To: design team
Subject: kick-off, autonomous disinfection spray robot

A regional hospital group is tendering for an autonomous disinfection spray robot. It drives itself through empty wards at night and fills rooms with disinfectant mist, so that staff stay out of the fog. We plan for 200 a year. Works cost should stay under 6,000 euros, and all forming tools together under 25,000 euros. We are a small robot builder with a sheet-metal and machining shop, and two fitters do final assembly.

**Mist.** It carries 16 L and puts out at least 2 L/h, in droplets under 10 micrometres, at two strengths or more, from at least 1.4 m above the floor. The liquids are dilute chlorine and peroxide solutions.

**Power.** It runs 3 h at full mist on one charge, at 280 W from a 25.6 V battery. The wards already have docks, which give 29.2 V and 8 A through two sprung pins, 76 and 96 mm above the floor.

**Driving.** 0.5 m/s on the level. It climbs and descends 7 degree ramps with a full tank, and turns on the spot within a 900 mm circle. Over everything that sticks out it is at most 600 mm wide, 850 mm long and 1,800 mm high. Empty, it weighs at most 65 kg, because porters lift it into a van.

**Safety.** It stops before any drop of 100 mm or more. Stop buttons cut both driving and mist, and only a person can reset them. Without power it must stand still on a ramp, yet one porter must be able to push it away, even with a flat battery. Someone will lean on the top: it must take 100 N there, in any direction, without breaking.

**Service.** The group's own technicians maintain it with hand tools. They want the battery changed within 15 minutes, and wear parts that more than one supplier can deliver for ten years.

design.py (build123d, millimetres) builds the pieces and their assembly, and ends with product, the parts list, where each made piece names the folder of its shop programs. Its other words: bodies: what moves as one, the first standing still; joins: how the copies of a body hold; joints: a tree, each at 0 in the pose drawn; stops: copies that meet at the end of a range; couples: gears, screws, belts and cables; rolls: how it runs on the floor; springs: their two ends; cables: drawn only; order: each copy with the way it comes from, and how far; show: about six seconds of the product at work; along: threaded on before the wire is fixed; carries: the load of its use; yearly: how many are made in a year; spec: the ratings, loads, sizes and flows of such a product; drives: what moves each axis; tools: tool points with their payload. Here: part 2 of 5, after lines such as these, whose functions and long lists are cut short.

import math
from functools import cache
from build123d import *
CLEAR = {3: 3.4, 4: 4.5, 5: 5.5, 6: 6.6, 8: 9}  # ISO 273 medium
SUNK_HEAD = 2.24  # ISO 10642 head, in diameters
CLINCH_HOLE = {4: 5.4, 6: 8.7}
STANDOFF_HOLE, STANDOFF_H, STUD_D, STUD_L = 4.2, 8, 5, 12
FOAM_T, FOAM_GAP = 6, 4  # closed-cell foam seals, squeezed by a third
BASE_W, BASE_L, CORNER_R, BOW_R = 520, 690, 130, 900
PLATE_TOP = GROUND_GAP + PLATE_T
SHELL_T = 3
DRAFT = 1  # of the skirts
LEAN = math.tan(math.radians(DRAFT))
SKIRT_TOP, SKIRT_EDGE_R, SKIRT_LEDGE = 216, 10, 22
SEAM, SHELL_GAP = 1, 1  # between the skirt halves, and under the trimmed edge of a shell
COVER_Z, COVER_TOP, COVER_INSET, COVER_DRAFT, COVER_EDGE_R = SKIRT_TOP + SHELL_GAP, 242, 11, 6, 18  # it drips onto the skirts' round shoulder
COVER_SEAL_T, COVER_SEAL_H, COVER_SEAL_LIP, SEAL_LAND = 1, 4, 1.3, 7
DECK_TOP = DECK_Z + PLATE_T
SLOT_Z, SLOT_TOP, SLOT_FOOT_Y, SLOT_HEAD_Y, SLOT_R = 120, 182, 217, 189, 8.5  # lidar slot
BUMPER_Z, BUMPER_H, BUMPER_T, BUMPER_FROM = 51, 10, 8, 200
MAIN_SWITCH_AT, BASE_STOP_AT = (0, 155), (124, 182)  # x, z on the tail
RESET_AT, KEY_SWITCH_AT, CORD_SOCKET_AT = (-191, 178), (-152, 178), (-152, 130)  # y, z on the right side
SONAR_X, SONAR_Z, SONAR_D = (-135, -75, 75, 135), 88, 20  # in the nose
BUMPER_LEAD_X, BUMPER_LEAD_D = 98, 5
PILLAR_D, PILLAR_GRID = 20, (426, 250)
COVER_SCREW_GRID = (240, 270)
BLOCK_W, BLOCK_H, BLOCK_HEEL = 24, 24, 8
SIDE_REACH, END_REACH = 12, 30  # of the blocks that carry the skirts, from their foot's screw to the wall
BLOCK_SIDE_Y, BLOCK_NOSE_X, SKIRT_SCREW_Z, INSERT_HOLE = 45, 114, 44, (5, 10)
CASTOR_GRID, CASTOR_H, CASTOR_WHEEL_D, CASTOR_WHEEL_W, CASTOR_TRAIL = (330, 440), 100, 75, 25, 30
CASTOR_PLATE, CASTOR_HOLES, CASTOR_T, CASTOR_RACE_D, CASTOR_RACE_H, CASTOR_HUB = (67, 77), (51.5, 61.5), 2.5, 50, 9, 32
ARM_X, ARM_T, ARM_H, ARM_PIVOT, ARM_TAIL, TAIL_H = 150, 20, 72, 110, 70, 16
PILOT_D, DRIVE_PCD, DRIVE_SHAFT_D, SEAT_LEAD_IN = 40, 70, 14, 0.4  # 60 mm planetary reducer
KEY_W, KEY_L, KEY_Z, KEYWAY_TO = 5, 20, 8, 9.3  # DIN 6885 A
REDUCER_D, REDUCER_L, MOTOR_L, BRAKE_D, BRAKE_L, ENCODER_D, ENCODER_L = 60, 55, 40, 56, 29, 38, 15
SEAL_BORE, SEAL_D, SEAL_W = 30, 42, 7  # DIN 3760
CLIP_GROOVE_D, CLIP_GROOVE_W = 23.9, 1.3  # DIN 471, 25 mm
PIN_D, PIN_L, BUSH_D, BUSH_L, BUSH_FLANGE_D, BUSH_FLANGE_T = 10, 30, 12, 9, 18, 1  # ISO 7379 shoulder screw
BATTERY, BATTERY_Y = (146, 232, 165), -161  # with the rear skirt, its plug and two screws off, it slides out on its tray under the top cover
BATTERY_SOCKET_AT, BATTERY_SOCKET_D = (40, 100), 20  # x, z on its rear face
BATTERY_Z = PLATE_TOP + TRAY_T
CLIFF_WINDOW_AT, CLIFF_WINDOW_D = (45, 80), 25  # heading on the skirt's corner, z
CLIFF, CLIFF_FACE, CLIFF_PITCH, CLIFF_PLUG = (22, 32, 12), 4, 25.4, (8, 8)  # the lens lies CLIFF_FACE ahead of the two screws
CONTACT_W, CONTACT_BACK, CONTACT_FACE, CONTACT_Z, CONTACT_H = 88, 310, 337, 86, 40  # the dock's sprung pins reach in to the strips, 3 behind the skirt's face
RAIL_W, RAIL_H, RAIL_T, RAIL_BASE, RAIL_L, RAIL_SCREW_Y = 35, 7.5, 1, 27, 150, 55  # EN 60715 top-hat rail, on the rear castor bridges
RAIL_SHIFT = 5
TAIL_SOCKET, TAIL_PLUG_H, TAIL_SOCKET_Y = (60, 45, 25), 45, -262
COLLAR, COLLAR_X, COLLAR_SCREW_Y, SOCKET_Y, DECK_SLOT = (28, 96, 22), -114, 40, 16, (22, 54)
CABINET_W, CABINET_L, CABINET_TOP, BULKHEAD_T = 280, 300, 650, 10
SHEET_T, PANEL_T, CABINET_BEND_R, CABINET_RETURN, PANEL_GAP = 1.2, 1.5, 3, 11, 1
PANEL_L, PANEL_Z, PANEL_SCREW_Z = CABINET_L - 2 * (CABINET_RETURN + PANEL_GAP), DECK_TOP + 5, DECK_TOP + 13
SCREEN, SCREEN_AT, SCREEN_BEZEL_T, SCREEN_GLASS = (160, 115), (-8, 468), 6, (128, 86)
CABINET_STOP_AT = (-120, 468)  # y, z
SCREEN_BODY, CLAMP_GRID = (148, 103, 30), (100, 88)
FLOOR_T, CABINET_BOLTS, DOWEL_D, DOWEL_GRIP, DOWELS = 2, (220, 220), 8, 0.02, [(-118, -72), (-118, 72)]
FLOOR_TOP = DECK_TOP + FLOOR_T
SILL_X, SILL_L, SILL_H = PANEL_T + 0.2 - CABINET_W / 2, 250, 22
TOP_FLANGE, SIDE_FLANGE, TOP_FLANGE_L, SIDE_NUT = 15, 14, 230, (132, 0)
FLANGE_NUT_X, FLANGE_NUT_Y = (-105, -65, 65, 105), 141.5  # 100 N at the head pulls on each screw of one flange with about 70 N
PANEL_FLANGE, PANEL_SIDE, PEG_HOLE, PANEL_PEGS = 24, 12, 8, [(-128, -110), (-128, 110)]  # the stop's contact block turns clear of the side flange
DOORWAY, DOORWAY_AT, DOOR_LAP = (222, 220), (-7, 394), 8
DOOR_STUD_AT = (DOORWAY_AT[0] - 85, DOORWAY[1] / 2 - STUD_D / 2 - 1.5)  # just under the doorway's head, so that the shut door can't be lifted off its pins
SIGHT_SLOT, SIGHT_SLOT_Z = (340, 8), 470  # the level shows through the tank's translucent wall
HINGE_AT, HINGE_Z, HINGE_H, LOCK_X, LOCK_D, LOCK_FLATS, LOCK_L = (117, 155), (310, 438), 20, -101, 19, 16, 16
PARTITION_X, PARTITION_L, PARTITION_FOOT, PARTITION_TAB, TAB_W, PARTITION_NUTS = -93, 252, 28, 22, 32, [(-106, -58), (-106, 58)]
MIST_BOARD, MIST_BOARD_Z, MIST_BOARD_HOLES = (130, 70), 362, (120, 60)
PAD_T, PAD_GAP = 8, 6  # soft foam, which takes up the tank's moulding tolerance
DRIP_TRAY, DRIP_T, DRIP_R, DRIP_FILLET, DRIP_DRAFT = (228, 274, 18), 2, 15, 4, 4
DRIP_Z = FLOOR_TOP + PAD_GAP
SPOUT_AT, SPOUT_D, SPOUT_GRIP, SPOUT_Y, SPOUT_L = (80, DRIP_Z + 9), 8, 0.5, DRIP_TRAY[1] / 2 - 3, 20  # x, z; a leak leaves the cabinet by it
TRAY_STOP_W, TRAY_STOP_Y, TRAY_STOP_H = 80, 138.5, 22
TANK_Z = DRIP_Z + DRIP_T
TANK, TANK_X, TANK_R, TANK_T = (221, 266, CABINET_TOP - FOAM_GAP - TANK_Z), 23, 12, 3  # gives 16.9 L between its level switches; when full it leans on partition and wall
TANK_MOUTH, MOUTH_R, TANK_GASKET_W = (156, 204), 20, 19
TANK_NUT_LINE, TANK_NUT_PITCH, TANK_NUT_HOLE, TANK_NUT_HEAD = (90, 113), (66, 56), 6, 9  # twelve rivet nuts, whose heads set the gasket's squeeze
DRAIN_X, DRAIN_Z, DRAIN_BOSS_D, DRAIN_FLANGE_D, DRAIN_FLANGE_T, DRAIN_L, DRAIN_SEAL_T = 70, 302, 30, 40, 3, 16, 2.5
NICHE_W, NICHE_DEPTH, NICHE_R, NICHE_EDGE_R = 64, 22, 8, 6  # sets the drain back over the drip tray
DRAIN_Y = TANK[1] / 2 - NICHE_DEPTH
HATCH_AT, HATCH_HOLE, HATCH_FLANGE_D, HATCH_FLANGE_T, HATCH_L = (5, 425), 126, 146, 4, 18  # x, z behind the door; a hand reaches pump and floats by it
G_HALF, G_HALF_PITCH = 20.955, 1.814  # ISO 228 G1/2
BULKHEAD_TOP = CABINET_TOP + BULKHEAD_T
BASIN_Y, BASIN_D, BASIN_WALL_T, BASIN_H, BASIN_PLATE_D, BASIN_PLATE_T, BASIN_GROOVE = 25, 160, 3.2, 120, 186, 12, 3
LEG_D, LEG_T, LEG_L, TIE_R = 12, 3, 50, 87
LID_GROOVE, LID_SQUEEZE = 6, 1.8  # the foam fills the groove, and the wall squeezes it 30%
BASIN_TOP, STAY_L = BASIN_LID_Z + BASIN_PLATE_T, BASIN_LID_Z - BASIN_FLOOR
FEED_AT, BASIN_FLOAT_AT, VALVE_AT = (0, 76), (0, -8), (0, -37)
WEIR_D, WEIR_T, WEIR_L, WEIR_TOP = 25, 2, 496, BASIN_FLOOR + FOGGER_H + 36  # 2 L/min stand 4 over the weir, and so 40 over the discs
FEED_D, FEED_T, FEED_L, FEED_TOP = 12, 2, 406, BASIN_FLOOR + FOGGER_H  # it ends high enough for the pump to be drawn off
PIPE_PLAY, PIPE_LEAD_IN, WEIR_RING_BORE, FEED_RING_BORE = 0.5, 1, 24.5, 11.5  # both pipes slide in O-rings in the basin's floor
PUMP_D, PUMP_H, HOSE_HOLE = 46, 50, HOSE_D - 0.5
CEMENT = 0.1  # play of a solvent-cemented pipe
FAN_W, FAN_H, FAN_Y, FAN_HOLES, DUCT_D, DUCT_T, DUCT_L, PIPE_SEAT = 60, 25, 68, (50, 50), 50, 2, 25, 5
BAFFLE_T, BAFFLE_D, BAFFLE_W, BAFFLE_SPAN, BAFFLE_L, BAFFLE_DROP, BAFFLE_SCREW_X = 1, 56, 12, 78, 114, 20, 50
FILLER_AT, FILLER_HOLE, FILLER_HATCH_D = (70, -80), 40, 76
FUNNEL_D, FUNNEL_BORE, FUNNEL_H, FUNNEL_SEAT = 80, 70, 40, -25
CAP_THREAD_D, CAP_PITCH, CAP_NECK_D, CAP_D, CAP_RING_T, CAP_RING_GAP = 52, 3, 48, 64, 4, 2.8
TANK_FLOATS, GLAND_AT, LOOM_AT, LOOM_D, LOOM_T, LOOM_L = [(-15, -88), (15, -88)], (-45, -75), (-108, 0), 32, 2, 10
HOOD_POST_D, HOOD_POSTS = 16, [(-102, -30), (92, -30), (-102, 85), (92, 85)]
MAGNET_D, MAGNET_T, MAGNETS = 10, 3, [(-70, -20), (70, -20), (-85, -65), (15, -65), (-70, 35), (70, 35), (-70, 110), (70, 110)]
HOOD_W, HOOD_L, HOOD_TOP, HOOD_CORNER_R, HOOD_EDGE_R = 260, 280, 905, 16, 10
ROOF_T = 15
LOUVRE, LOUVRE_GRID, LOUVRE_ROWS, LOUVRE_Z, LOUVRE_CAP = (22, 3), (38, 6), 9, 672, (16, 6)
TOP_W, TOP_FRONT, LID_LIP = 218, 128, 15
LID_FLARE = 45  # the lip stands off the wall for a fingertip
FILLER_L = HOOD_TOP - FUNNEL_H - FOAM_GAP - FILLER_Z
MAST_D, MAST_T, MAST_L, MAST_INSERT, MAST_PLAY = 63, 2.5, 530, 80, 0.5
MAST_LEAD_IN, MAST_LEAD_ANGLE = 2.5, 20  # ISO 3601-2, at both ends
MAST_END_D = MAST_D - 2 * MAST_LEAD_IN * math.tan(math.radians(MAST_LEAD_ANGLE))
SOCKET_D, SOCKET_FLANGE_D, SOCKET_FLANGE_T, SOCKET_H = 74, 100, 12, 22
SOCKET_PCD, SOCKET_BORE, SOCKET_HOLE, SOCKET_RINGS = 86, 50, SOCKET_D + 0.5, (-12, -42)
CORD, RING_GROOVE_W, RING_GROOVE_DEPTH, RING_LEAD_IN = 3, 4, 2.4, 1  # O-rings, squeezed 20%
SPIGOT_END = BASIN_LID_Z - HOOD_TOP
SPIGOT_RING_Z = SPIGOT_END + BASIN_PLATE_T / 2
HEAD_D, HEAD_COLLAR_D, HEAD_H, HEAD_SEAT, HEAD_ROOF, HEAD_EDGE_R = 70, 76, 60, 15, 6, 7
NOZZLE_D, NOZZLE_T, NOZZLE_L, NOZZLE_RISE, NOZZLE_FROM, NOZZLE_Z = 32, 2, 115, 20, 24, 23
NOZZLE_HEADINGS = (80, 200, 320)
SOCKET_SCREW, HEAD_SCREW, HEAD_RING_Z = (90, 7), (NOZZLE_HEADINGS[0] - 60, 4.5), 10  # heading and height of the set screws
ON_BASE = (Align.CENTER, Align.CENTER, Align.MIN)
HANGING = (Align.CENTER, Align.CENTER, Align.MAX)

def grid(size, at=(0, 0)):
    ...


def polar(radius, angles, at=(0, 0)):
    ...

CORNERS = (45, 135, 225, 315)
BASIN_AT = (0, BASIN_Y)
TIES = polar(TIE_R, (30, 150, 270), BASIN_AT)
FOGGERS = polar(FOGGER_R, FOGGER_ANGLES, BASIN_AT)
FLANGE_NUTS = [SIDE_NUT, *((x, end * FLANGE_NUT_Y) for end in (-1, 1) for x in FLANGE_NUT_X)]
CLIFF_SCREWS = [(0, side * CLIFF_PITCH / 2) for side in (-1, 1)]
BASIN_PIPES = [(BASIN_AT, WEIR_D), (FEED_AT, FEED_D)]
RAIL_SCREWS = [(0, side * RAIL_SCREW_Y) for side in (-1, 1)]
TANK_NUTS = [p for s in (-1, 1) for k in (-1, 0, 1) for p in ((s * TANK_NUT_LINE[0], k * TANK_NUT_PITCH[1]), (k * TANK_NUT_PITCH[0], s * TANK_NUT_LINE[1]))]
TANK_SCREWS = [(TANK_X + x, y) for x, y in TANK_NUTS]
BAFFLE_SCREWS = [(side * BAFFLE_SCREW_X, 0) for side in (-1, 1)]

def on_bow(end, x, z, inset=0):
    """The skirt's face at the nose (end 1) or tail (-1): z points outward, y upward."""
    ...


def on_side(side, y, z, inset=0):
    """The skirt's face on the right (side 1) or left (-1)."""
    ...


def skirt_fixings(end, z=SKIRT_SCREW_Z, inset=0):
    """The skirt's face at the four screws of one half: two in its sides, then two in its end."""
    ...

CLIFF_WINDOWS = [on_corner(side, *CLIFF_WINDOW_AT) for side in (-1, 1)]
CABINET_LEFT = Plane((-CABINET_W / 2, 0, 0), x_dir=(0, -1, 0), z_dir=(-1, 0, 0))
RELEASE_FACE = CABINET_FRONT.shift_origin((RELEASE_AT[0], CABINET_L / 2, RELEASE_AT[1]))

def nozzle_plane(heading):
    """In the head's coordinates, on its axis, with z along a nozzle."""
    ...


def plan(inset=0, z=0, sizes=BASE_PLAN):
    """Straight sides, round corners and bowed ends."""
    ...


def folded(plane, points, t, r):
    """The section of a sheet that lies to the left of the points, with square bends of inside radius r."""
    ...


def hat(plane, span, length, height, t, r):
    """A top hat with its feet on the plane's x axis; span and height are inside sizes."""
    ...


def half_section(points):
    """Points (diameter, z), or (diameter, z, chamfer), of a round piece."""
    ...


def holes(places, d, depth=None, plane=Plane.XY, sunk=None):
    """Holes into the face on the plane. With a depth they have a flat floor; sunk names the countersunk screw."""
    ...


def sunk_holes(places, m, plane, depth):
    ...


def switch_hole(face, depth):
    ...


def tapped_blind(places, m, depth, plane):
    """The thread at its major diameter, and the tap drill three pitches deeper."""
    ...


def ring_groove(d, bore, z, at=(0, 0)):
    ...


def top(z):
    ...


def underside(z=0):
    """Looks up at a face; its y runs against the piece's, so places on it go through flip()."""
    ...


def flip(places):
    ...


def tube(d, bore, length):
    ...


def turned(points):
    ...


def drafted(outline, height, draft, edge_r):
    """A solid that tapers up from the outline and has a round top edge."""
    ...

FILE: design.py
@cache
def skirt_body(wall=0):
    return drafted(plan(wall, PLATE_TOP), SKIRT_TOP - PLATE_TOP - wall, DRAFT, SKIRT_EDGE_R - wall)


def skirt_half(end):
    with BuildPart() as part:
        add(skirt_body())
        add(skirt_body(SHELL_T), mode=Mode.SUBTRACT)
        extrude(plan(SKIRT_LEDGE), SKIRT_TOP + 1, mode=Mode.SUBTRACT)
        split(bisect_by=Plane((0, end * SEAM / 2, 0), z_dir=(0, end, 0)))
        split(bisect_by=top(PLATE_TOP + SHELL_GAP))
        holes([(0, 0)], BUMPER_LEAD_D, 10, on_bow(end, BUMPER_LEAD_X, BUMPER_Z + BUMPER_H / 2).offset(2))
        for face in skirt_fixings(end):
            holes([(0, 0)], CLEAR[5], 10, face.offset(2))  # for white-headed M4 screws
    return part.part


def lidar_slot(end=BASE_L):
    with BuildSketch(Plane.YZ) as slot:
        Polygon((SLOT_FOOT_Y, SLOT_Z), (end, SLOT_Z), (end, SLOT_TOP), (SLOT_HEAD_Y, SLOT_TOP), align=None)
        fillet(slot.vertices().sort_by(Axis.X)[:2], SLOT_R)
    return slot.sketch


CONTACT_WINDOW, WINDOW_R = (CONTACT_W + 4, CONTACT_H + 4), 4


def make_front_skirt():
    with BuildPart() as part:
        add(skirt_half(1))
        extrude(lidar_slot(), BASE_W, both=True, mode=Mode.SUBTRACT)
        with BuildSketch(Plane.XZ):
            with Locations((0, CONTACT_Z)):
                RectangleRounded(*CONTACT_WINDOW, WINDOW_R)
        extrude(amount=-BASE_L, mode=Mode.SUBTRACT)
        for x in SONAR_X:
            holes([(0, 0)], SONAR_D, 10, on_bow(1, x, SONAR_Z).offset(2))
        for face in CLIFF_WINDOWS:
            holes([(0, 0)], CLIFF_WINDOW_D, 10, face.offset(2))
    return part.part


SWITCH_FACES = [on_bow(-1, *MAIN_SWITCH_AT), on_bow(-1, *BASE_STOP_AT), *(on_side(1, *place) for place in (KEY_SWITCH_AT, RESET_AT, CORD_SOCKET_AT))]


def make_rear_skirt():
    with BuildPart() as part:
        add(skirt_half(-1))
        for face in SWITCH_FACES:
            switch_hole(face.offset(2), 10)
    return part.part


def block_face(reach):
    return Plane((0, reach - (SKIRT_SCREW_Z - PLATE_TOP) * LEAN, SKIRT_SCREW_Z - PLATE_TOP), x_dir=(-1, 0, 0), z_dir=(0, 1, LEAN))


def make_skirt_block(reach=SIDE_REACH):
    """Stays screwed to the base plate; the skirt is screwed to it from the side. Both holes take M4 heat-set inserts."""
    with BuildPart() as part:
        with BuildSketch(Plane.YZ):
            Polygon((-BLOCK_HEEL, 0), (reach, 0), (reach - BLOCK_H * LEAN, BLOCK_H), (-BLOCK_HEEL, BLOCK_H), align=None)
        extrude(amount=BLOCK_W / 2, both=True)
        chamfer(part.edges().filter_by(lambda e: e.center().Y > 0 and abs(e.center().X) > 1), 4)  # lead-ins for the skirt
        holes([(0, 0)], *INSERT_HOLE, underside())
        holes([(0, 0)], INSERT_HOLE[0], BLOCK_HEEL + SIDE_REACH + 2, block_face(reach).offset(1))
    return part.part


def make_end_block():
    """Reaches out past the base plate's end."""
    return make_skirt_block(END_REACH)


@cache
def cover_body(wall=0):
    return drafted(plan(COVER_INSET + wall), COVER_TOP - COVER_Z - wall, COVER_DRAFT, COVER_EDGE_R - wall)


def make_top_cover():
    face = top(COVER_TOP - COVER_Z)
    with BuildPart() as part:
        add(cover_body())
        add(cover_body(SHELL_T), mode=Mode.SUBTRACT)
        holes(grid(PILLAR_GRID), PILLAR_D + 1, plane=face)
        holes(grid(COVER_SCREW_GRID), CLEAR[4], plane=face)
        with BuildSketch(face):
            with Locations((COLLAR_X, 0)):
                SlotOverall(DECK_SLOT[1], DECK_SLOT[0], rotation=90)
        extrude(amount=-2 * SHELL_T, mode=Mode.SUBTRACT)
    return part.part


def make_pillar_seal():
    return tube(PILLAR_D + 2 * SEAL_LAND, PILLAR_D, FOAM_T)


def make_slot_seal():
    with BuildPart() as part:
        with BuildSketch():
            SlotOverall(DECK_SLOT[1] + 2 * SEAL_LAND, DECK_SLOT[0] + 2 * SEAL_LAND, rotation=90)
            SlotOverall(DECK_SLOT[1], DECK_SLOT[0], rotation=90, mode=Mode.SUBTRACT)
        extrude(amount=FOAM_T)
    return part.part


# ---------------------------------------------------------------- cabinet

FLANGE_ROOT = CABINET_TOP - 4


def cabinet_wall(side_l):
    """The rear wall with a return on the left, a side of the given length on the right, and a flange for the bulkhead."""
    x, y = CABINET_W / 2, CABINET_L / 2
    with BuildPart() as part:
        wrap = [(-x, CABINET_RETURN - y), (-x, -y), (x, -y), (x, side_l - y)]
        extrude(folded(top(DECK_TOP), wrap, SHEET_T, CABINET_BEND_R), CABINET_TOP - DECK_TOP)
        with Locations((0, 0, FLANGE_ROOT)):
            Box(TOP_FLANGE_L + 3, CABINET_L, 10, align=ON_BASE, mode=Mode.SUBTRACT)
        extrude(folded(Plane.YZ, [(TOP_FLANGE - y, CABINET_TOP), (-y, CABINET_TOP), (-y, FLANGE_ROOT)], SHEET_T, SHEET_T), TOP_FLANGE_L / 2, both=True)
        holes([(nut, -FLANGE_NUT_Y) for nut in FLANGE_NUT_X], CLINCH_HOLE[4], SHEET_T, top(CABINET_TOP))
    return part.part


def make_cabinet_shell():
    """Rear and right wall; the seam to the front wall is welded and ground flush."""
    x = CABINET_W / 2
    with BuildPart() as part:
        add(cabinet_wall(CABINET_L - CABINET_RETURN))
        with Locations((x, 0, FLANGE_ROOT)):
            Box(SIDE_FLANGE, TOP_FLANGE_L + 3, 10, align=ON_BASE, mode=Mode.SUBTRACT)
        extrude(folded(Plane.XZ, [(x, FLANGE_ROOT), (x, CABINET_TOP), (x - SIDE_FLANGE, CABINET_TOP)], SHEET_T, SHEET_T), TOP_FLANGE_L / 2, both=True)
        holes([SIDE_NUT], CLINCH_HOLE[4], SHEET_T, top(CABINET_TOP))
        with BuildSketch(Plane.YZ.offset(x)):
            with Locations((0, SIGHT_SLOT_Z)):
                SlotOverall(*SIGHT_SLOT, rotation=90)
        extrude(amount=-SHEET_T, mode=Mode.SUBTRACT)
    return part.part


def make_cabinet_front():
    with BuildPart() as part:
        add(cabinet_wall(CABINET_RETURN).mirror(Plane.XZ))
        with BuildSketch(Plane.XZ):
            with Locations(DOORWAY_AT):
                RectangleRounded(*DOORWAY, 6)
            with Locations(SPOUT_AT):
                Circle(SPOUT_D / 2 + 1)
        extrude(amount=-CABINET_L, mode=Mode.SUBTRACT)
        switch_hole(RELEASE_FACE, SHEET_T)
    return part.part


def make_cabinet_floor():
    """Two turned-up tabs locate the drip tray, and a sill backs the screen panel."""
    with BuildPart() as part:
        with BuildSketch():
            RectangleRounded(CABINET_W - 2 * SHEET_T - 0.2, CABINET_L - 2 * SHEET_T - 0.2, CABINET_BEND_R)
            with Locations((SILL_X, 0)):
                RectangleRounded(6 * FLOOR_T, SILL_L + 2 * FLOOR_T, 0.9, mode=Mode.SUBTRACT)
            with Locations((COLLAR_X, 0)):
                RectangleRounded(COLLAR[0] + 2, COLLAR[1] + 2, 7, mode=Mode.SUBTRACT)
            with Locations((TANK_X, CABINET_L / 2), (TANK_X, -CABINET_L / 2)):
                RectangleRounded(TRAY_STOP_W + 2 * FLOOR_T, CABINET_L - 2 * TRAY_STOP_Y + 4 * FLOOR_T, 0.9, mode=Mode.SUBTRACT)
        extrude(amount=FLOOR_T)
        stops = [(-TRAY_STOP_Y - FLOOR_T, TRAY_STOP_H), (-TRAY_STOP_Y - FLOOR_T, 0), (TRAY_STOP_Y + FLOOR_T, 0), (TRAY_STOP_Y + FLOOR_T, TRAY_STOP_H)]
        extrude(folded(Plane.YZ.offset(TANK_X), stops, FLOOR_T, FLOOR_T), TRAY_STOP_W / 2, both=True)
        extrude(folded(Plane.XZ, [(SILL_X, SILL_H), (SILL_X, 0), (SILL_X + 4 * FLOOR_T, 0)], FLOOR_T, FLOOR_T), SILL_L / 2, both=True)
        holes([(0, PANEL_SCREW_Z - DECK_TOP)], CLINCH_HOLE[4], FLOOR_T, Plane.YZ.offset(SILL_X + FLOOR_T))
        holes(grid(CABINET_BOLTS), CLEAR[6], plane=top(FLOOR_T))
        holes(DOWELS, DOWEL_D + 0.2, plane=top(FLOOR_T))
    return part.part


def make_screen_panel():
    """Its top hooks over two screw heads under the bulkhead; with the one screw at its foot out, it swings out and drops free."""
    x, y, trim, face = -CABINET_W / 2, PANEL_L / 2, 2 * PANEL_T + 1, CABINET_LEFT
    with BuildPart() as part:
        extrude(folded(Plane.XZ, [(x + PANEL_FLANGE, CABINET_TOP), (x, CABINET_TOP), (x, PANEL_Z)], PANEL_T, PANEL_T), y - trim, both=True)
        sides = [(x + PANEL_SIDE, y), (x, y), (x, -y), (x + PANEL_SIDE, -y)]
        extrude(folded(top(PANEL_Z), sides, PANEL_T, PANEL_T), CABINET_TOP - PANEL_Z - trim)
        holes(PANEL_PEGS, PEG_HOLE, PANEL_T, top(CABINET_TOP))
        holes([(0, PANEL_SCREW_Z)], CLEAR[5], PANEL_T, face)
        switch_hole(face.shift_origin((x, *CABINET_STOP_AT)), PANEL_T)
        with BuildSketch(face):
            with Locations((-SCREEN_AT[0], SCREEN_AT[1])):
                Rectangle(SCREEN_BODY[0] + 1, SCREEN_BODY[1] + 1)
        extrude(amount=-PANEL_T, mode=Mode.SUBTRACT)
    return part.part


def make_service_door():
    """Lies on the front wall; its x runs against the robot's."""
    with BuildSketch() as lock_hole:
        Circle(LOCK_D / 2 + 0.1)
        Rectangle(2 * LOCK_D, LOCK_FLATS + 0.2, mode=Mode.INTERSECT)
    with BuildPart() as part:
        with BuildSketch():
            RectangleRounded(DOORWAY[0] + 2 * DOOR_LAP, DOORWAY[1] + 2 * DOOR_LAP, 8)
            with Locations((DOORWAY_AT[0] - LOCK_X, 0)):
                add(lock_hole.sketch, mode=Mode.SUBTRACT)
        extrude(amount=SHEET_T)
        holes([DOOR_STUD_AT], STUD_D, plane=top(SHEET_T))
    return part.part


def make_partition():
    """Keeps the tank from the dry bay, carries the mist board, and ties the bulkhead's left side to the deck."""
    x, bolts, relief = PARTITION_X, grid(CABINET_BOLTS)[::2], 3 * FLOOR_T
    with BuildPart() as part:
        channel = [(x - PARTITION_FOOT, FLOOR_TOP), (x, FLOOR_TOP), (x, CABINET_TOP), (x - PARTITION_TAB, CABINET_TOP)]
        extrude(folded(Plane.XZ, channel, FLOOR_T, FLOOR_T), PARTITION_L / 2, both=True)
        for z, tabs in ((FLOOR_TOP, bolts), (CABINET_TOP - relief, PARTITION_NUTS)):
            with BuildSketch(top(z)):
                Rectangle(CABINET_W, CABINET_L)
                with Locations([(0, y) for _, y in tabs]):
                    Rectangle(CABINET_W, TAB_W, mode=Mode.SUBTRACT)
            extrude(amount=relief, mode=Mode.SUBTRACT)
        holes(bolts, CLEAR[6], plane=top(FLOOR_TOP + FLOOR_T))
        holes(PARTITION_NUTS, CLINCH_HOLE[4], FLOOR_T, top(CABINET_TOP))
        holes(grid(MIST_BOARD_HOLES, (0, MIST_BOARD_Z)), STANDOFF_HOLE, FLOOR_T, Plane.YZ.offset(x))
    return part.part


def make_tray_pad():
    with BuildPart() as part:
        with BuildSketch():
            RectangleRounded(TANK[0], TANK[1], TANK_R)
        extrude(amount=PAD_T)
        holes([(x - TANK_X, y) for x, y in grid(CABINET_BOLTS)[1::2]], 16, plane=top(PAD_T))
    return part.part


@cache
def drip_body(wall=0):
    with BuildPart() as part:
        with BuildSketch(top(wall)):
            RectangleRounded(DRIP_TRAY[0] - 2 * wall, DRIP_TRAY[1] - 2 * wall, DRIP_R - wall)
        extrude(amount=DRIP_TRAY[2] - wall, taper=-DRIP_DRAFT)
        fillet(part.edges().group_by(Axis.Z)[0], DRIP_FILLET - wall)
    return part.part


SPOUT_FACE = Plane((SPOUT_AT[0] - TANK_X, DRIP_TRAY[1] / 2 + 2, SPOUT_AT[1] - DRIP_Z), x_dir=(-1, 0, 0), z_dir=(0, 1, 0))


def make_drip_tray():
    with BuildPart() as part:
        add(drip_body())
        add(drip_body(DRIP_T), mode=Mode.SUBTRACT)
        holes([(0, 0)], SPOUT_D - SPOUT_GRIP, 3 * DRIP_T, SPOUT_FACE)
    return part.part


NICHE_FACE = Plane((DRAIN_X - TANK_X, DRAIN_Y, DRAIN_Z - TANK_Z), x_dir=(-1, 0, 0), z_dir=(0, 1, 0))
TANK_FRONT = Plane((HATCH_AT[0] - TANK_X, TANK[1] / 2, HATCH_AT[1] - TANK_Z), x_dir=(-1, 0, 0), z_dir=(0, 1, 0))


@cache
def tank_body(wall=0):
    with BuildPart() as niche:
        with Locations(NICHE_FACE.location * Pos(0, NICHE_W / 2 + wall, -wall)):
            Box(NICHE_W + 2 * wall, 2 * NICHE_W, NICHE_W, align=(Align.CENTER, Align.MAX, Align.MIN))
        fillet(niche.edges(), NICHE_R + wall)
    with BuildPart() as part:
        with Locations((0, 0, wall)):
            Box(*(size - 2 * wall for size in TANK), align=ON_BASE)
        fillet(part.edges(), TANK_R - wall)
        add(niche.part, mode=Mode.SUBTRACT)
        fillet(part.edges(Select.NEW), NICHE_EDGE_R - wall)
    return part.part


def make_tank():
    with BuildPart() as part:
        add(tank_body())
        add(tank_body(TANK_T), mode=Mode.SUBTRACT)
        with BuildSketch(top(TANK[2])):
            RectangleRounded(*TANK_MOUTH, MOUTH_R)
        extrude(amount=-2 * TANK_T, mode=Mode.SUBTRACT)
        holes(TANK_NUTS, TANK_NUT_HOLE, 2 * TANK_T, top(TANK[2]))
        holes([(0, 0)], DRAIN_BOSS_D, 2 * TANK_T, NICHE_FACE)
        holes([(0, 0)], HATCH_HOLE, 2 * TANK_T, TANK_FRONT)
    return part.part


DRAIN_OUTSIDE = [(DRAIN_BOSS_D - 0.2, DRAIN_FLANGE_T - DRAIN_L, 1), (DRAIN_BOSS_D - 0.2, 0), (DRAIN_FLANGE_D, 0), (DRAIN_FLANGE_D, DRAIN_FLANGE_T, 0.5)]


def make_drain_boss():
    """Spin-welded into the tank, tapped G1/2."""
    return turned(DRAIN_OUTSIDE + [(G_HALF, DRAIN_FLANGE_T), (G_HALF, DRAIN_FLANGE_T - DRAIN_L)])


def make_tank_gasket():
    with BuildPart() as part:
        with BuildSketch():
            RectangleRounded(TANK_MOUTH[0] + 2 * TANK_GASKET_W, TANK_MOUTH[1] + 2 * TANK_GASKET_W, MOUTH_R)
            RectangleRounded(*TANK_MOUTH, MOUTH_R, mode=Mode.SUBTRACT)
        extrude(amount=FOAM_T)
        holes(TANK_NUTS, TANK_NUT_HEAD, plane=top(FOAM_T))
    return part.part


# ---------------------------------------------------------------- mist unit

def make_bulkhead():
    """Lid of tank and cabinet, and floor of the mist unit."""
    face = top(BULKHEAD_T)
    with BuildPart() as part:
        with BuildSketch():
            RectangleRounded(CABINET_W, CABINET_L, CABINET_BEND_R + SHEET_T)
        extrude(amount=BULKHEAD_T)
        sunk_holes(FLANGE_NUTS + PARTITION_NUTS, 4, face, BULKHEAD_T)
        holes(PANEL_PEGS, 4, plane=face)
        holes(HOOD_POSTS, CLEAR[6], plane=face)
        holes(TANK_SCREWS, CLEAR[5], plane=face)
        holes(TIES, 5, plane=face)
        holes(TANK_FLOATS, 10, plane=face)
        holes([GLAND_AT], 12, plane=face)  # M12 x 1.5
        holes([LOOM_AT], LOOM_D - 2 * LOOM_T, plane=face)
        holes([LOOM_AT], LOOM_D + CEMENT, PIPE_SEAT, face)
        holes([BASIN_AT], WEIR_D + CEMENT, plane=face)
        holes([FEED_AT], FEED_D + CEMENT, plane=face)
        holes([VALVE_AT], HOSE_HOLE, plane=face)
        holes([FILLER_AT], FILLER_HOLE, plane=face)
        holes([FILLER_AT], MAST_D + CEMENT, PIPE_SEAT, face)
    return part.part


GROOVE_D, LID_GROOVE_D, GROOVE_BORE = BASIN_D + 2 * CEMENT, BASIN_D + 5.6, BASIN_D - 2 * BASIN_WALL_T - 0.8


def make_basin_floor():
    """With the three tie nuts off, the basin lifts off its two pipes and lays the tank's screws bare."""
    face = top(BASIN_PLATE_T)
    with BuildPart() as part:
        with Locations(BASIN_AT):
            Cylinder(BASIN_PLATE_D / 2, BASIN_PLATE_T, align=ON_BASE)
        with Locations((*BASIN_AT, BASIN_PLATE_T - BASIN_GROOVE)):
            add(tube(GROOVE_D, GROOVE_BORE, BASIN_GROOVE), mode=Mode.SUBTRACT)
        holes(TIES, CLEAR[5], plane=face)
        holes(FOGGERS, 16, plane=face)  # M16 x 1.5
        holes([BASIN_FLOAT_AT, VALVE_AT], 10, plane=face)
        for place, d in BASIN_PIPES:
            holes([place], d + PIPE_PLAY, plane=face)
            ring_groove(d + 2 * RING_GROOVE_DEPTH, d, BASIN_PLATE_T / 2, place)
    return part.part


def make_basin_lid():
    face = top(BASIN_PLATE_T)
    with BuildPart() as part:
        with Locations(BASIN_AT):
            Cylinder(BASIN_PLATE_D / 2, BASIN_PLATE_T, align=ON_BASE)
            add(tube(LID_GROOVE_D, GROOVE_BORE, LID_GROOVE), mode=Mode.SUBTRACT)
        holes(TIES, CLEAR[5], plane=face)
        holes(grid(FAN_HOLES, (0, FAN_Y)) + BAFFLE_SCREWS, 4, plane=face)
        holes([(0, 0)], SOCKET_HOLE, plane=face)
        chamfer(part.edges().group_by(Axis.Z)[-1].sort_by(SortBy.LENGTH)[-2], RING_LEAD_IN)
        holes([(0, FAN_Y)], DUCT_D - 2 * DUCT_T, plane=face)
        holes(flip([(0, FAN_Y)]), DUCT_D + CEMENT, PIPE_SEAT, underside())
    return part.part


def make_basin_wall():
    return tube(BASIN_D, BASIN_D - 2 * BASIN_WALL_T, BASIN_H)


def make_basin_gasket():
    return tube(LID_GROOVE_D - 0.4, GROOVE_BORE + 0.4, LID_GROOVE)


def make_basin_leg():
    return tube(LEG_D, LEG_D - 2 * LEG_T, LEG_L)


def make_basin_stay():
    """Carries the lid, and so sets the gasket's squeeze."""
    return tube(LEG_D, LEG_D - 2 * LEG_T, STAY_L)


def make_loom_collar():
    """Keeps a spill on the bulkhead out of the dry bay."""
    return tube(LOOM_D, LOOM_D - 2 * LOOM_T, LOOM_L)


def basin_pipe(d, wall, length):
    """Its top is chamfered for the O-ring."""
    return turned([(d - 2 * wall, 0), (d, 0), (d, length, PIPE_LEAD_IN), (d - 2 * wall, length)])


def make_weir_pipe():
    """Sets the depth over the discs; its foot lies under the tank's surface, so that no air leaves by it."""
    return basin_pipe(WEIR_D, WEIR_T, WEIR_L)


def make_feed_pipe():
    return basin_pipe(FEED_D, FEED_T, FEED_L)


def make_air_duct():
    return tube(DUCT_D, DUCT_D - 2 * DUCT_T, DUCT_L)


FILLER_BORE = MAST_D - 2 * MAST_T


def make_filler_neck():
    return tube(MAST_D, FILLER_BORE, FILLER_L)


FUNNEL_OUTSIDE = [(FILLER_HATCH_D - CEMENT, 0, 0.5), (FILLER_HATCH_D - CEMENT, -ROOF_T), (FUNNEL_D, -ROOF_T), (FUNNEL_D, -FUNNEL_H, 0.5)]
FUNNEL_INSIDE = [(FUNNEL_BORE, 0, 0.5), (FUNNEL_BORE, FUNNEL_SEAT), (CAP_THREAD_D, FUNNEL_SEAT), (CAP_THREAD_D, -FUNNEL_H)]


def make_filler_funnel():
    """Cemented into the roof and sealed on the neck, so that a spill runs into the tank. Origin on the roof's top."""
    return turned(FUNNEL_OUTSIDE + FUNNEL_INSIDE[::-1])


def make_neck_gasket():
    return tube(MAST_D + 7, FILLER_BORE - 4, FOAM_T)


def make_cap_ring():
    return tube(CAP_D, CAP_NECK_D, CAP_RING_T)


def make_baffle():
    """A disc on a strap: it hangs under the outlet and throws the large drops back."""
    with BuildPart() as part:
        extrude(hat(Plane.XZ, BAFFLE_SPAN, BAFFLE_L, BAFFLE_DROP, BAFFLE_T, BAFFLE_T), BAFFLE_W / 2, both=True)
        with Locations((0, 0, BAFFLE_DROP)):
            Cylinder(BAFFLE_D / 2, BAFFLE_T, align=ON_BASE)
        holes(BAFFLE_SCREWS, CLEAR[4], plane=top(BAFFLE_T))
    return part.part


CAP_END, CAP_RELIEF, CAP_T, CAP_TOP, CAP_GRIP_W, VENT_D = -16, -5, 4, 20, 12, 3
CAP_OUTSIDE = [(CAP_THREAD_D, CAP_END, 1.5), (CAP_THREAD_D, CAP_RELIEF), (CAP_NECK_D, CAP_RELIEF), (CAP_NECK_D, 0), (CAP_D, 0), (CAP_D, CAP_TOP, 1.5)]

def make_filler_cap():
    """A vented screw cap, M52 x 3, with a bar for the fingers; 1 N m seats its foam ring."""
    with BuildPart() as part:
        revolve(half_section(CAP_OUTSIDE + [(VENT_D, CAP_TOP), (VENT_D, CAP_END)]), Axis.Z)
        with Locations([(0, side * (CAP_GRIP_W + CAP_D) / 2, CAP_T) for side in (-1, 1)]):
            Box(CAP_D, CAP_D, CAP_TOP, align=ON_BASE, mode=Mode.SUBTRACT)
    return part.part


HOOD_POST_L, HOOD_POST_THREAD = HOOD_TOP - ROOF_T - BULKHEAD_TOP, 12
HOOD_POST_PROFILE = [(0, 0), (HOOD_POST_D, 0, 0.5), (HOOD_POST_D, HOOD_POST_L, 0.5), (0, HOOD_POST_L)]


def make_hood_post():
    """Four of them carry the roof, and with it the mast: 100 N at the head, which tips the robot sideways, pulls on each with 220 N."""
    with BuildPart() as part:
        revolve(half_section(HOOD_POST_PROFILE), Axis.Z)
        for end in (underside(), top(HOOD_POST_L)):
            tapped_blind([(0, 0)], 6, HOOD_POST_THREAD, end)
    return part.part


# ---------------------------------------------------------------- hood, mast and head

def make_hood_wall():
    """One sheet, bent hot round four corners and welded at the front; the air comes in by the slots at the rear."""
    x, y, foot = HOOD_W / 2, HOOD_L / 2, BULKHEAD_TOP + SHELL_GAP
    rows = [LOUVRE_Z + k * LOUVRE_GRID[1] for k in range(LOUVRE_ROWS)]
    with BuildPart() as part:
        wrap = [(-SEAM / 2, y), (-x, y), (-x, -y), (x, -y), (x, y), (SEAM / 2, y)]
        extrude(folded(top(foot), wrap, SHELL_T, HOOD_CORNER_R - SHELL_T), HOOD_TOP - HOOD_EDGE_R - foot, dir=(0, 0, 1))
        with BuildSketch(Plane.XZ):
            with Locations([(s * LOUVRE_GRID[0], z) for s in (-1, 0, 1) for z in (rows if s else rows[:-2])]):
                SlotOverall(*LOUVRE)
            with Locations((0, rows[-1] + LOUVRE_GRID[1])):
                SlotOverall(*LOUVRE_CAP)
        extrude(amount=HOOD_L, mode=Mode.SUBTRACT)
    return part.part


def hood_outline(inset=0):
    with BuildSketch() as outline:
        RectangleRounded(HOOD_W - 2 * inset, HOOD_L - 2 * inset, HOOD_CORNER_R - inset)
    return outline.sketch


def make_hood_roof():
    """Cemented into the wall by its rebate. Origin on its top."""
    with BuildPart() as part:
        with BuildSketch(top(-ROOF_T)):
            add(hood_outline())
        extrude(amount=ROOF_T)
        fillet(part.edges().group_by(Axis.Z)[-1], HOOD_EDGE_R)
        split(bisect_by=top(-HOOD_EDGE_R))
        with BuildSketch(top(-ROOF_T)):
            add(hood_outline(SHELL_T + CEMENT))
        extrude(amount=ROOF_T - HOOD_EDGE_R)
        holes([(0, 0)], SOCKET_HOLE)
        holes(polar(SOCKET_PCD / 2, CORNERS), CLEAR[4])
        holes([FILLER_AT], FILLER_HATCH_D)
        holes(MAGNETS, MAGNET_D + 0.2, MAGNET_T)
        sunk_holes(HOOD_POSTS, 6, Plane.XY, ROOF_T)
    return part.part


def make_top_plate():
    """Lies on four magnets, over the front hood screws."""
    with BuildPart() as part:
        with BuildSketch() as outline:
            with Locations((0, SEAM)):
                Rectangle(TOP_W, TOP_FRONT - SEAM, align=(Align.CENTER, Align.MIN))
            fillet(outline.vertices().group_by(Axis.Y)[-1], 10)
            Circle(SOCKET_FLANGE_D / 2 + SEAM, mode=Mode.SUBTRACT)
        extrude(amount=SHEET_T)
    return part.part


def make_filler_lid():
    """Lifts off with 16 N by the lip that flares over the hood's rear edge."""
    knee, flare = HOOD_EDGE_R - HOOD_L / 2 - 0.5, math.radians(LID_FLARE)
    corner = knee - (HOOD_EDGE_R + SHEET_T / 2) * math.tan(flare / 2)
    with BuildPart() as part:
        with BuildSketch(Plane.YZ):
            with BuildLine():
                FilletPolyline((-SEAM, SHEET_T / 2), (corner, SHEET_T / 2), (corner - LID_LIP / math.tan(flare), SHEET_T / 2 - LID_LIP), radius=HOOD_EDGE_R + SHEET_T / 2)
            trace(line_width=SHEET_T)
        extrude(amount=TOP_W / 2, both=True)
        holes([(0, 0)], SOCKET_FLANGE_D + 2 * SEAM, plane=top(SHEET_T))
    return part.part


SOCKET_THREAD = 10.5
SOCKET_OUTSIDE = [(SOCKET_D, SPIGOT_END, 1), (SOCKET_D, 0), (SOCKET_FLANGE_D, 0), (SOCKET_FLANGE_D, SOCKET_FLANGE_T), (SOCKET_D, SOCKET_H)]
SOCKET_INSIDE = [(SOCKET_BORE, SPIGOT_END), (SOCKET_BORE, SOCKET_H - MAST_INSERT), (MAST_D + MAST_PLAY, SOCKET_H - MAST_INSERT), (MAST_D + MAST_PLAY, SOCKET_H, 1)]


def set_screw_face(d, heading, z):
    return Plane(Rot(0, 0, heading) * Pos(d / 2, 0, z) * Rot(0, 90, 0))


def set_screw_hole(m, d, place):
    holes([(0, 0)], m, (d - MAST_D) / 2 + 1, set_screw_face(d, *place))


def make_mast_socket():
    with BuildPart() as part:
        revolve(half_section(SOCKET_OUTSIDE + SOCKET_INSIDE[::-1]), Axis.Z)
        for z in SOCKET_RINGS:
            ring_groove(MAST_D + 2 * RING_GROOVE_DEPTH, MAST_D, z)
        ring_groove(SOCKET_HOLE, SOCKET_HOLE - 2 * RING_GROOVE_DEPTH, SPIGOT_RING_Z)
        tapped_blind(polar(SOCKET_PCD / 2, CORNERS), 4, SOCKET_THREAD, underside())
        set_screw_hole(5, SOCKET_FLANGE_D, SOCKET_SCREW)
    return part.part


def make_mast():
    """Both ends are tapered, and slip through the O-rings of socket and head with silicone grease."""
    return turned([(FILLER_BORE, 0), (MAST_END_D, 0), (MAST_D, MAST_LEAD_IN), (MAST_D, MAST_L - MAST_LEAD_IN), (MAST_END_D, MAST_L), (FILLER_BORE, MAST_L)])


HEAD_COLLAR_H = 13
HEAD_OUTSIDE = [(HEAD_COLLAR_D, 0, 0.5), (HEAD_COLLAR_D, HEAD_COLLAR_H), (HEAD_D, HEAD_COLLAR_H + 3), (HEAD_D, HEAD_H)]
HEAD_INSIDE = [(MAST_D + MAST_PLAY, 0, 0.8), (MAST_D + MAST_PLAY, HEAD_SEAT), (FILLER_BORE, HEAD_SEAT), (FILLER_BORE, HEAD_H - HEAD_ROOF)]


def make_spray_head():
    with BuildPart() as part:
        revolve(half_section(HEAD_OUTSIDE + [(0, HEAD_H), (0, HEAD_H - HEAD_ROOF)] + HEAD_INSIDE[::-1]), Axis.Z)
        fillet(part.edges().group_by(Axis.Z)[-1], HEAD_EDGE_R)
        for heading in NOZZLE_HEADINGS:
            holes([(0, 0)], NOZZLE_D + CEMENT, 50 - NOZZLE_FROM + 4, nozzle_plane(heading).offset(50))
        ring_groove(MAST_D + 2 * RING_GROOVE_DEPTH, MAST_D, HEAD_RING_Z)
        set_screw_hole(3, HEAD_COLLAR_D, HEAD_SCREW)
    return part.part


def make_nozzle():
    return tube(NOZZLE_D, NOZZLE_D - 2 * NOZZLE_T, NOZZLE_L)


# ---------------------------------------------------------------- standard parts

def rod(d, start, end, mode=Mode.ADD, at=(0, 0)):
    """A round feature along z."""
    with Locations((*at, min(start, end))):
        Cylinder(d / 2, abs(end - start), align=ON_BASE, mode=mode)


def slab(size, start, end, r=0.0, mode=Mode.ADD, at=(0, 0)):
    """A rectangular feature along z."""
    with BuildSketch(top(start)) as outline:
        with Locations(at):
            RectangleRounded(size[0], size[1], r) if r else Rectangle(size[0], size[1])
    extrude(outline.sketch, end - start, mode=mode)


def hexagon(flats, start, end, mode=Mode.ADD):
    with BuildSketch(top(start)) as outline:
        RegularPolygon(flats / 2, 6, major_radius=False)
    extrude(outline.sketch, end - start, mode=mode)


@cache
def screw(standard, m, length):
    cap_d, button_d, key = {3: (5.5, 5.7, 2.5), 4: (7, 7.6, 3), 5: (8.5, 9.5, 4), 6: (10, 10.5, 5), 8: (13, 14, 6)}[m]
    head = {"ISO4762": [(m, 0), (cap_d, 0), (cap_d, m, 0.1 * m), (0, m)],
            "ISO7380": [(m, 0), (button_d, 0), (button_d, 0.1 * m), (0.85 * button_d, 0.3 * m), (0.5 * button_d, 0.55 * m), (0, 0.55 * m)],
            "ISO10642": [(m, (1 - SUNK_HEAD) * m / 2), (SUNK_HEAD * m, 0), (0, 0)],
            "ISO4026": [(m, 0), (0, 0)]}[standard]
    with BuildPart() as part:
        revolve(half_section([(0, -length), (m, -length, 0.1 * m)] + head), Axis.Z)
        hexagon(key if standard == "ISO4762" else 0.5 * m, head[-1][1], head[-1][1] - 0.45 * m, Mode.SUBTRACT)
    return part.part


@cache
def hex_nut(m, flats, height):
    with BuildPart() as part:
        hexagon(flats, 0, height)
        Hole(m / 2)
    return part.part


def make_lock_nut():
    with BuildPart() as part:
        hexagon(8, 0, 4.7)
        rod(7.4, 4.7, 6.2)  # nylon ring
        Hole(2.5)
    return part.part


STRIP_WASHER = (9, 4.3, 0.8)  # ISO 7089 M4
SPRING_WASHER_D, SPRING_WASHER_W, SPRING_WASHER_T = 7.6, 1.5, 0.9  # DIN 127 B M4, pressed flat; it keeps a contact strip tight on its screw as the block creeps


def make_spring_washer():
    with BuildPart() as part:
        rod(SPRING_WASHER_D, 0, SPRING_WASHER_T)
        rod(SPRING_WASHER_D - 2 * SPRING_WASHER_W, 0, SPRING_WASHER_T, Mode.SUBTRACT)
        with Locations(Location((SPRING_WASHER_D / 2, 0, SPRING_WASHER_T / 2), (30, 0, 0))):  # the slanting split
            Box(SPRING_WASHER_D / 2, 0.3, 4 * SPRING_WASHER_T, mode=Mode.SUBTRACT)
    return part.part


TERMINAL_T, TERMINAL_REACH, TERMINAL_D = 1.6, 14, 4.2


def make_ring_terminal():
    with BuildPart() as part:
        rod(8, 0, TERMINAL_T)
        slab((8, TERMINAL_D), 0, TERMINAL_T, at=(4, 0))
        with Locations(Location((TERMINAL_REACH / 2, 0, TERMINAL_D / 2), (0, 90, 0))):
            Cylinder(TERMINAL_D / 2, TERMINAL_REACH / 2, align=ON_BASE)
        rod(4.3, 0, TERMINAL_T, Mode.SUBTRACT)
    return part.part


@cache
def clinch_nut(m):
    body_d, height = {4: (7.9, 2), 6: (11, 4)}[m]
    return turned([(m, -0.9), (CLINCH_HOLE[m], -0.9), (CLINCH_HOLE[m], 0), (body_d, 0), (body_d, height), (m, height)])


@cache
def pin(d, start, end):
    with BuildPart() as part:
        rod(d, start, end)
    return part.part


@cache
def o_ring(bore, cord):
    with BuildPart() as part:
        Torus((bore + cord) / 2, cord / 2)
    return part.part


def make_insert():
    return turned([(4, -8), (5, -8), (5, 0), (4, 0)])


def make_cable_gland():
    with BuildPart() as part:
        revolve(half_section([(0, -8), (12, -8), (12, 5.5), (16.7, 5.5), (16.7, 17), (12, 22), (0, 22)]), Axis.Z)
        hexagon(15, 0, 3.5)
        rod(5, -8, 22, Mode.SUBTRACT)
    return part.part


@cache
def grommet(hole, t):
    lip, bore = hole + 4, hole - 4
    return turned([(bore, -1.5), (lip, -1.5, 0.5), (lip, 0), (hole, 0), (hole, t), (lip, t), (lip, t + 1.5, 0.5), (bore, t + 1.5)])


def make_tank_nut():
    """Origin on the tank's top; the bulge under it is left off."""
    return turned([(0, -14), (TANK_NUT_HOLE, -14, 0.5), (TANK_NUT_HOLE, 0), (TANK_NUT_HEAD, 0), (TANK_NUT_HEAD, FOAM_GAP), (4, FOAM_GAP), (4, -12), (0, -12)])


def make_cover_seal():
    """A channel that grips the top cover's rim; its soft foot lies on the skirts' ledge."""
    with BuildPart() as part:
        extrude(plan(COVER_INSET - COVER_SEAL_T, -COVER_SEAL_LIP), COVER_SEAL_LIP + COVER_SEAL_H, taper=COVER_DRAFT)
        extrude(plan(COVER_INSET + SHELL_T + COVER_SEAL_T, -COVER_SEAL_LIP), COVER_SEAL_LIP + COVER_SEAL_H, taper=COVER_DRAFT, mode=Mode.SUBTRACT)
        add(cover_body() - cover_body(SHELL_T), mode=Mode.SUBTRACT)
    return part.part


def make_pivot_pin():
    with BuildPart() as part:
        revolve(half_section([(0, -PIN_L - 13), (8, -PIN_L - 13, 0.8), (8, -PIN_L), (PIN_D - 0.03, -PIN_L), (PIN_D - 0.03, 0), (16, 0), (16, 7, 0.7), (0, 7)]), Axis.Z)
        hexagon(5, 7, 3, Mode.SUBTRACT)
    return part.part


def make_pivot_bush():
    bore, end = PIN_D + 0.04, BUSH_FLANGE_T - BUSH_L
    return turned([(bore, end), (BUSH_D, end, 0.4), (BUSH_D, 0), (BUSH_FLANGE_D, 0), (BUSH_FLANGE_D, BUSH_FLANGE_T), (bore, BUSH_FLANGE_T)])


def make_shaft_seal():
    return turned([(SEAL_D, 0), (SEAL_D, SEAL_W, 0.4), (SEAL_BORE + 2, SEAL_W), (SEAL_BORE, 2), (SEAL_BORE, 1), (SEAL_BORE + 3, 1), (SEAL_BORE + 4, SEAL_W - 1.5), (SEAL_D - 3, SEAL_W - 1.5), (SEAL_D - 3, 0)])


def make_circlip():
    with BuildPart() as part:
        rod(CLIP_GROOVE_D + 5, 0, 1.2, at=(0.6, 0))
        rod(CLIP_GROOVE_D, 0, 1.2, Mode.SUBTRACT)
        slab((10, 2.5), 0, 1.2, mode=Mode.SUBTRACT, at=(-CLIP_GROOVE_D / 2, 0))
    return part.part


def make_drive_key():
    with BuildPart() as part:
        with BuildSketch(Plane.YZ.offset(DRIVE_SHAFT_D / 2 - 3)):
            with Locations((0, KEY_Z)):
                SlotOverall(KEY_L, KEY_W, rotation=90)
        extrude(amount=KEY_W)
    return part.part


# ---------------------------------------------------------------- castor

CASTOR_CROWN = -CASTOR_T - CASTOR_RACE_H
CASTOR_AXLE = Location((0, -CASTOR_TRAIL, CASTOR_WHEEL_D / 2 - CASTOR_H), (0, 90, 0))


def make_castor_plate():
    with BuildPart() as part:
        slab(CASTOR_PLATE, -CASTOR_T, 0, 6)
        holes(grid(CASTOR_HOLES), CLEAR[6])
        rod(CASTOR_RACE_D - 4, -CASTOR_T, CASTOR_CROWN / 2 - 1)  # upper ball race
        rod(10, -CASTOR_T, CASTOR_CROWN - CASTOR_T - 0.1)  # king pin
        rod(15, CASTOR_CROWN - CASTOR_T - 0.1, CASTOR_CROWN - 2 * CASTOR_T)
    return part.part


def make_castor_fork():
    half = CASTOR_HUB / 2
    with BuildPart() as part:
        legs = [(-half, -CASTOR_H), (-half, CASTOR_CROWN - CASTOR_T), (half, CASTOR_CROWN - CASTOR_T), (half, -CASTOR_H)]
        extrude(folded(Plane.XZ, legs, CASTOR_T, 3), CASTOR_WHEEL_D, both=True)
        with BuildSketch(Plane.YZ) as side:
            axle_z, race = CASTOR_AXLE.position.Z, CASTOR_RACE_D / 2
            Polygon((-race, CASTOR_CROWN), (-CASTOR_TRAIL - 13, axle_z - 11), (13 - CASTOR_TRAIL, axle_z - 11), (race, CASTOR_CROWN - CASTOR_RACE_H), (race, CASTOR_CROWN), align=None)
            fillet(side.vertices().group_by(Axis.Y)[0], 9)
        extrude(amount=CASTOR_HUB, both=True, mode=Mode.INTERSECT)
        rod(CASTOR_RACE_D, CASTOR_CROWN, CASTOR_CROWN / 2 - 1.05)  # lower ball race
        rod(10.1, 0, CASTOR_CROWN - 2 * CASTOR_T, Mode.SUBTRACT)
        with Locations(CASTOR_AXLE):
            Cylinder(4, CASTOR_HUB + 2 * CASTOR_T)
            for s in (-1, 1):
                rod(13, s * (half + CASTOR_T), s * (half + CASTOR_T + 5))
    return part.part


def make_castor_wheel():
    half = CASTOR_WHEEL_W / 2
    side = [(8.1, CASTOR_HUB / 2 - 0.2), (18, CASTOR_HUB / 2 - 0.2), (18, 5), (50, 5), (52, half), (CASTOR_WHEEL_D, half)]
    with BuildPart() as part:
        revolve(half_section(side + [(d, -z) for d, z in side[::-1]]), Axis.Z)
        fillet(part.edges().filter_by(GeomType.CIRCLE).sort_by(SortBy.RADIUS)[-2:], 4)
    return part.part


# ---------------------------------------------------------------- gear motor, measured from the arm's inner face

MOTOR_END = -REDUCER_L - MOTOR_L
BRAKE_END = MOTOR_END - BRAKE_L
ENCODER_END = BRAKE_END - ENCODER_L
ROTOR_D, REDUCER_FLANGE_T, CARRIER_END = 8, 10, -34
MOTOR_GLAND_Z, BRAKE_GLAND_Z, ENCODER_GLAND_Z = MOTOR_END + 15, BRAKE_END + 8, ENCODER_END + 7


def lead_outlet(d, z, reach):
    with Locations(Location((0, reach, z), (90, 0, 0))):
        Cylinder(d / 2, 10, align=ON_BASE)


def make_reducer():
    with BuildPart() as part:
        slab((REDUCER_D, REDUCER_D), -REDUCER_FLANGE_T, 0, 4)
        rod(REDUCER_D - 1, -REDUCER_L, -REDUCER_FLANGE_T)
        rod(PILOT_D - 0.03, 0, 3)
        rod(44, -14, 5 - REDUCER_L, Mode.SUBTRACT)  # ring gear
        rod(DRIVE_SHAFT_D + 0.06, 3, -14, Mode.SUBTRACT)
        rod(ROTOR_D + 1, -REDUCER_L, 0, Mode.SUBTRACT)
        holes(polar(DRIVE_PCD / 2, CORNERS), 5, REDUCER_FLANGE_T)
    return part.part


def make_output_shaft():
    with BuildPart() as part:
        revolve(half_section([(0, CARRIER_END), (43, CARRIER_END), (43, -14.1), (DRIVE_SHAFT_D - 0.01, -14.1), (DRIVE_SHAFT_D - 0.01, ARM_T + KEY_Z + 13, 0.5), (0, ARM_T + KEY_Z + 13)]), Axis.Z)
        with Locations((0, 0, ARM_T)):
            add(make_drive_key(), mode=Mode.SUBTRACT)
    return part.part


def make_motor():
    with BuildPart() as part:
        rod(REDUCER_D, MOTOR_END, -REDUCER_L)
        chamfer(part.edges().filter_by(GeomType.CIRCLE), 1)
        lead_outlet(12, MOTOR_GLAND_Z, REDUCER_D / 2 + 8)
        rod(35, MOTOR_END + 5, -REDUCER_L - 5, Mode.SUBTRACT)  # stator bore
        rod(ROTOR_D + 0.06, MOTOR_END, -REDUCER_L, Mode.SUBTRACT)
    return part.part


def make_rotor():
    with BuildPart() as part:
        rod(ROTOR_D, ENCODER_END + 3, CARRIER_END - 0.5)
        rod(12, 6 - REDUCER_L, CARRIER_END - 0.5)  # sun gear
        rod(34, MOTOR_END + 5.2, -REDUCER_L - 5.2)  # magnets
        rod(32, MOTOR_END - 4.3, MOTOR_END - 0.3)  # brake disc
        rod(26, BRAKE_END - 7, BRAKE_END - 6)  # code disc
    return part.part


def make_brake():
    with BuildPart() as part:
        rod(BRAKE_D, BRAKE_END, MOTOR_END)
        lead_outlet(6, BRAKE_GLAND_Z, BRAKE_D / 2 + 5)
        rod(34, MOTOR_END - 4.6, MOTOR_END, Mode.SUBTRACT)
        rod(ROTOR_D + 2, BRAKE_END, MOTOR_END, Mode.SUBTRACT)
    return part.part


def make_encoder():
    with BuildPart() as part:
        rod(ENCODER_D, ENCODER_END, BRAKE_END)
        chamfer(part.edges().group_by(Axis.Z)[0], 1)
        lead_outlet(7, ENCODER_GLAND_Z, ENCODER_D / 2 + 7)
        rod(30, ENCODER_END + 2, BRAKE_END, Mode.SUBTRACT)
    return part.part


# ---------------------------------------------------------------- electric units in the base

BATTERY_FACE = Plane((BATTERY_SOCKET_AT[0], -BATTERY[1] / 2, BATTERY_SOCKET_AT[1] - BATTERY_Z), x_dir=(1, 0, 0), z_dir=(0, -1, 0))
BATTERY_SOCKET_L, BATTERY_PLUG_Z, BATTERY_PLUG_REACH = 10, 20, 28


def make_battery():
    with BuildPart() as part:
        slab(BATTERY, 0, BATTERY[2], 6)
        with Locations(BATTERY_FACE.location):
            Cylinder(BATTERY_SOCKET_D / 2, BATTERY_SOCKET_L, align=ON_BASE)
    return part.part


def make_battery_plug():
    with BuildPart() as part:
        rod(BATTERY_SOCKET_D + 6, 0, BATTERY_SOCKET_L + 2)
        rod(BATTERY_SOCKET_D + 2, 0, BATTERY_PLUG_Z + 8)
        with Locations(Location((0, 0, BATTERY_PLUG_Z), (0, 90, 0))):
            Cylinder(7, BATTERY_PLUG_REACH, align=ON_BASE)
        rod(BATTERY_SOCKET_D, 0, BATTERY_SOCKET_L + 0.5, Mode.SUBTRACT)
    return part.part


def make_rail():
    with BuildPart() as part:
        x, flange = RAIL_BASE / 2, RAIL_H - RAIL_T
        extrude(folded(Plane.XZ, [(-RAIL_W / 2, flange), (-x, flange), (-x, 0), (x, 0), (x, flange), (RAIL_W / 2, flange)], RAIL_T, 0.8), RAIL_L / 2, both=True)
        holes([(x, y - RAIL_SHIFT) for x, y in RAIL_SCREWS], CLEAR[4], plane=top(RAIL_T))
    return part.part


@cache
def rail_case(size, shift=0):
    """A case whose sprung foot catches under the rail's flanges. Origin on the rail's top."""
    with BuildPart() as part:
        slab(size, 0, size[2], 2, at=(shift, 0))
        slab((RAIL_W + 4, size[1] - 6), -3, 0)
        slab((RAIL_W, size[1]), -RAIL_T, 0, mode=Mode.SUBTRACT)
        slab((RAIL_W - 1, size[1]), -3, -RAIL_T, mode=Mode.SUBTRACT)
    return part.part


def make_tail_socket():
    with BuildPart() as part:
        add(rail_case(TAIL_SOCKET))
        slab((TAIL_SOCKET[0] - 8, TAIL_SOCKET[1] - 8), TAIL_SOCKET[2], TAIL_SOCKET[2] + 10, 2)
        slab((TAIL_SOCKET[0] - 7, 10), TAIL_SOCKET[2] + 4, TAIL_SOCKET[2] + 6)  # catches
    return part.part


def make_tail_plug():
    with BuildPart() as part:
        slab(TAIL_SOCKET, 0, TAIL_PLUG_H, 2)
        slab((TAIL_SOCKET[0] - 7.8, TAIL_SOCKET[1] - 7.8), 0, 10, 2, Mode.SUBTRACT)
        slab((TAIL_SOCKET[0] - 6.8, 10.2), 4, 6.2, mode=Mode.SUBTRACT)
    return part.part


CLIFF_TAIL = Plane((CLIFF_FACE - CLIFF[0], -9, 0), x_dir=(0, 1, 0), z_dir=(-1, 0, 0))


def make_cliff_sensor():
    """Looks along +x. Origin midway between its screws."""
    with BuildPart() as part:
        slab(CLIFF[:2], -CLIFF[2] / 2, CLIFF[2] / 2, 1.5, at=(CLIFF_FACE - CLIFF[0] / 2, 0))
        with Locations((CLIFF_FACE, 0, 0)):  # lens
            Box(1, 16, 8, mode=Mode.SUBTRACT)
        with Locations(CLIFF_TAIL.location):  # M8 plug
            Cylinder(CLIFF_PLUG[0] / 2, CLIFF_PLUG[1], align=ON_BASE)
        holes(CLIFF_SCREWS, CLEAR[3], plane=top(CLIFF[2] / 2))
    return part.part


def fins(size, z, depth, count):
    with Locations((0, 0, z)):
        with GridLocations(size[0] / (count + 1), 0, count, 1):
            Box(4, size[1], depth, align=HANGING, mode=Mode.SUBTRACT)
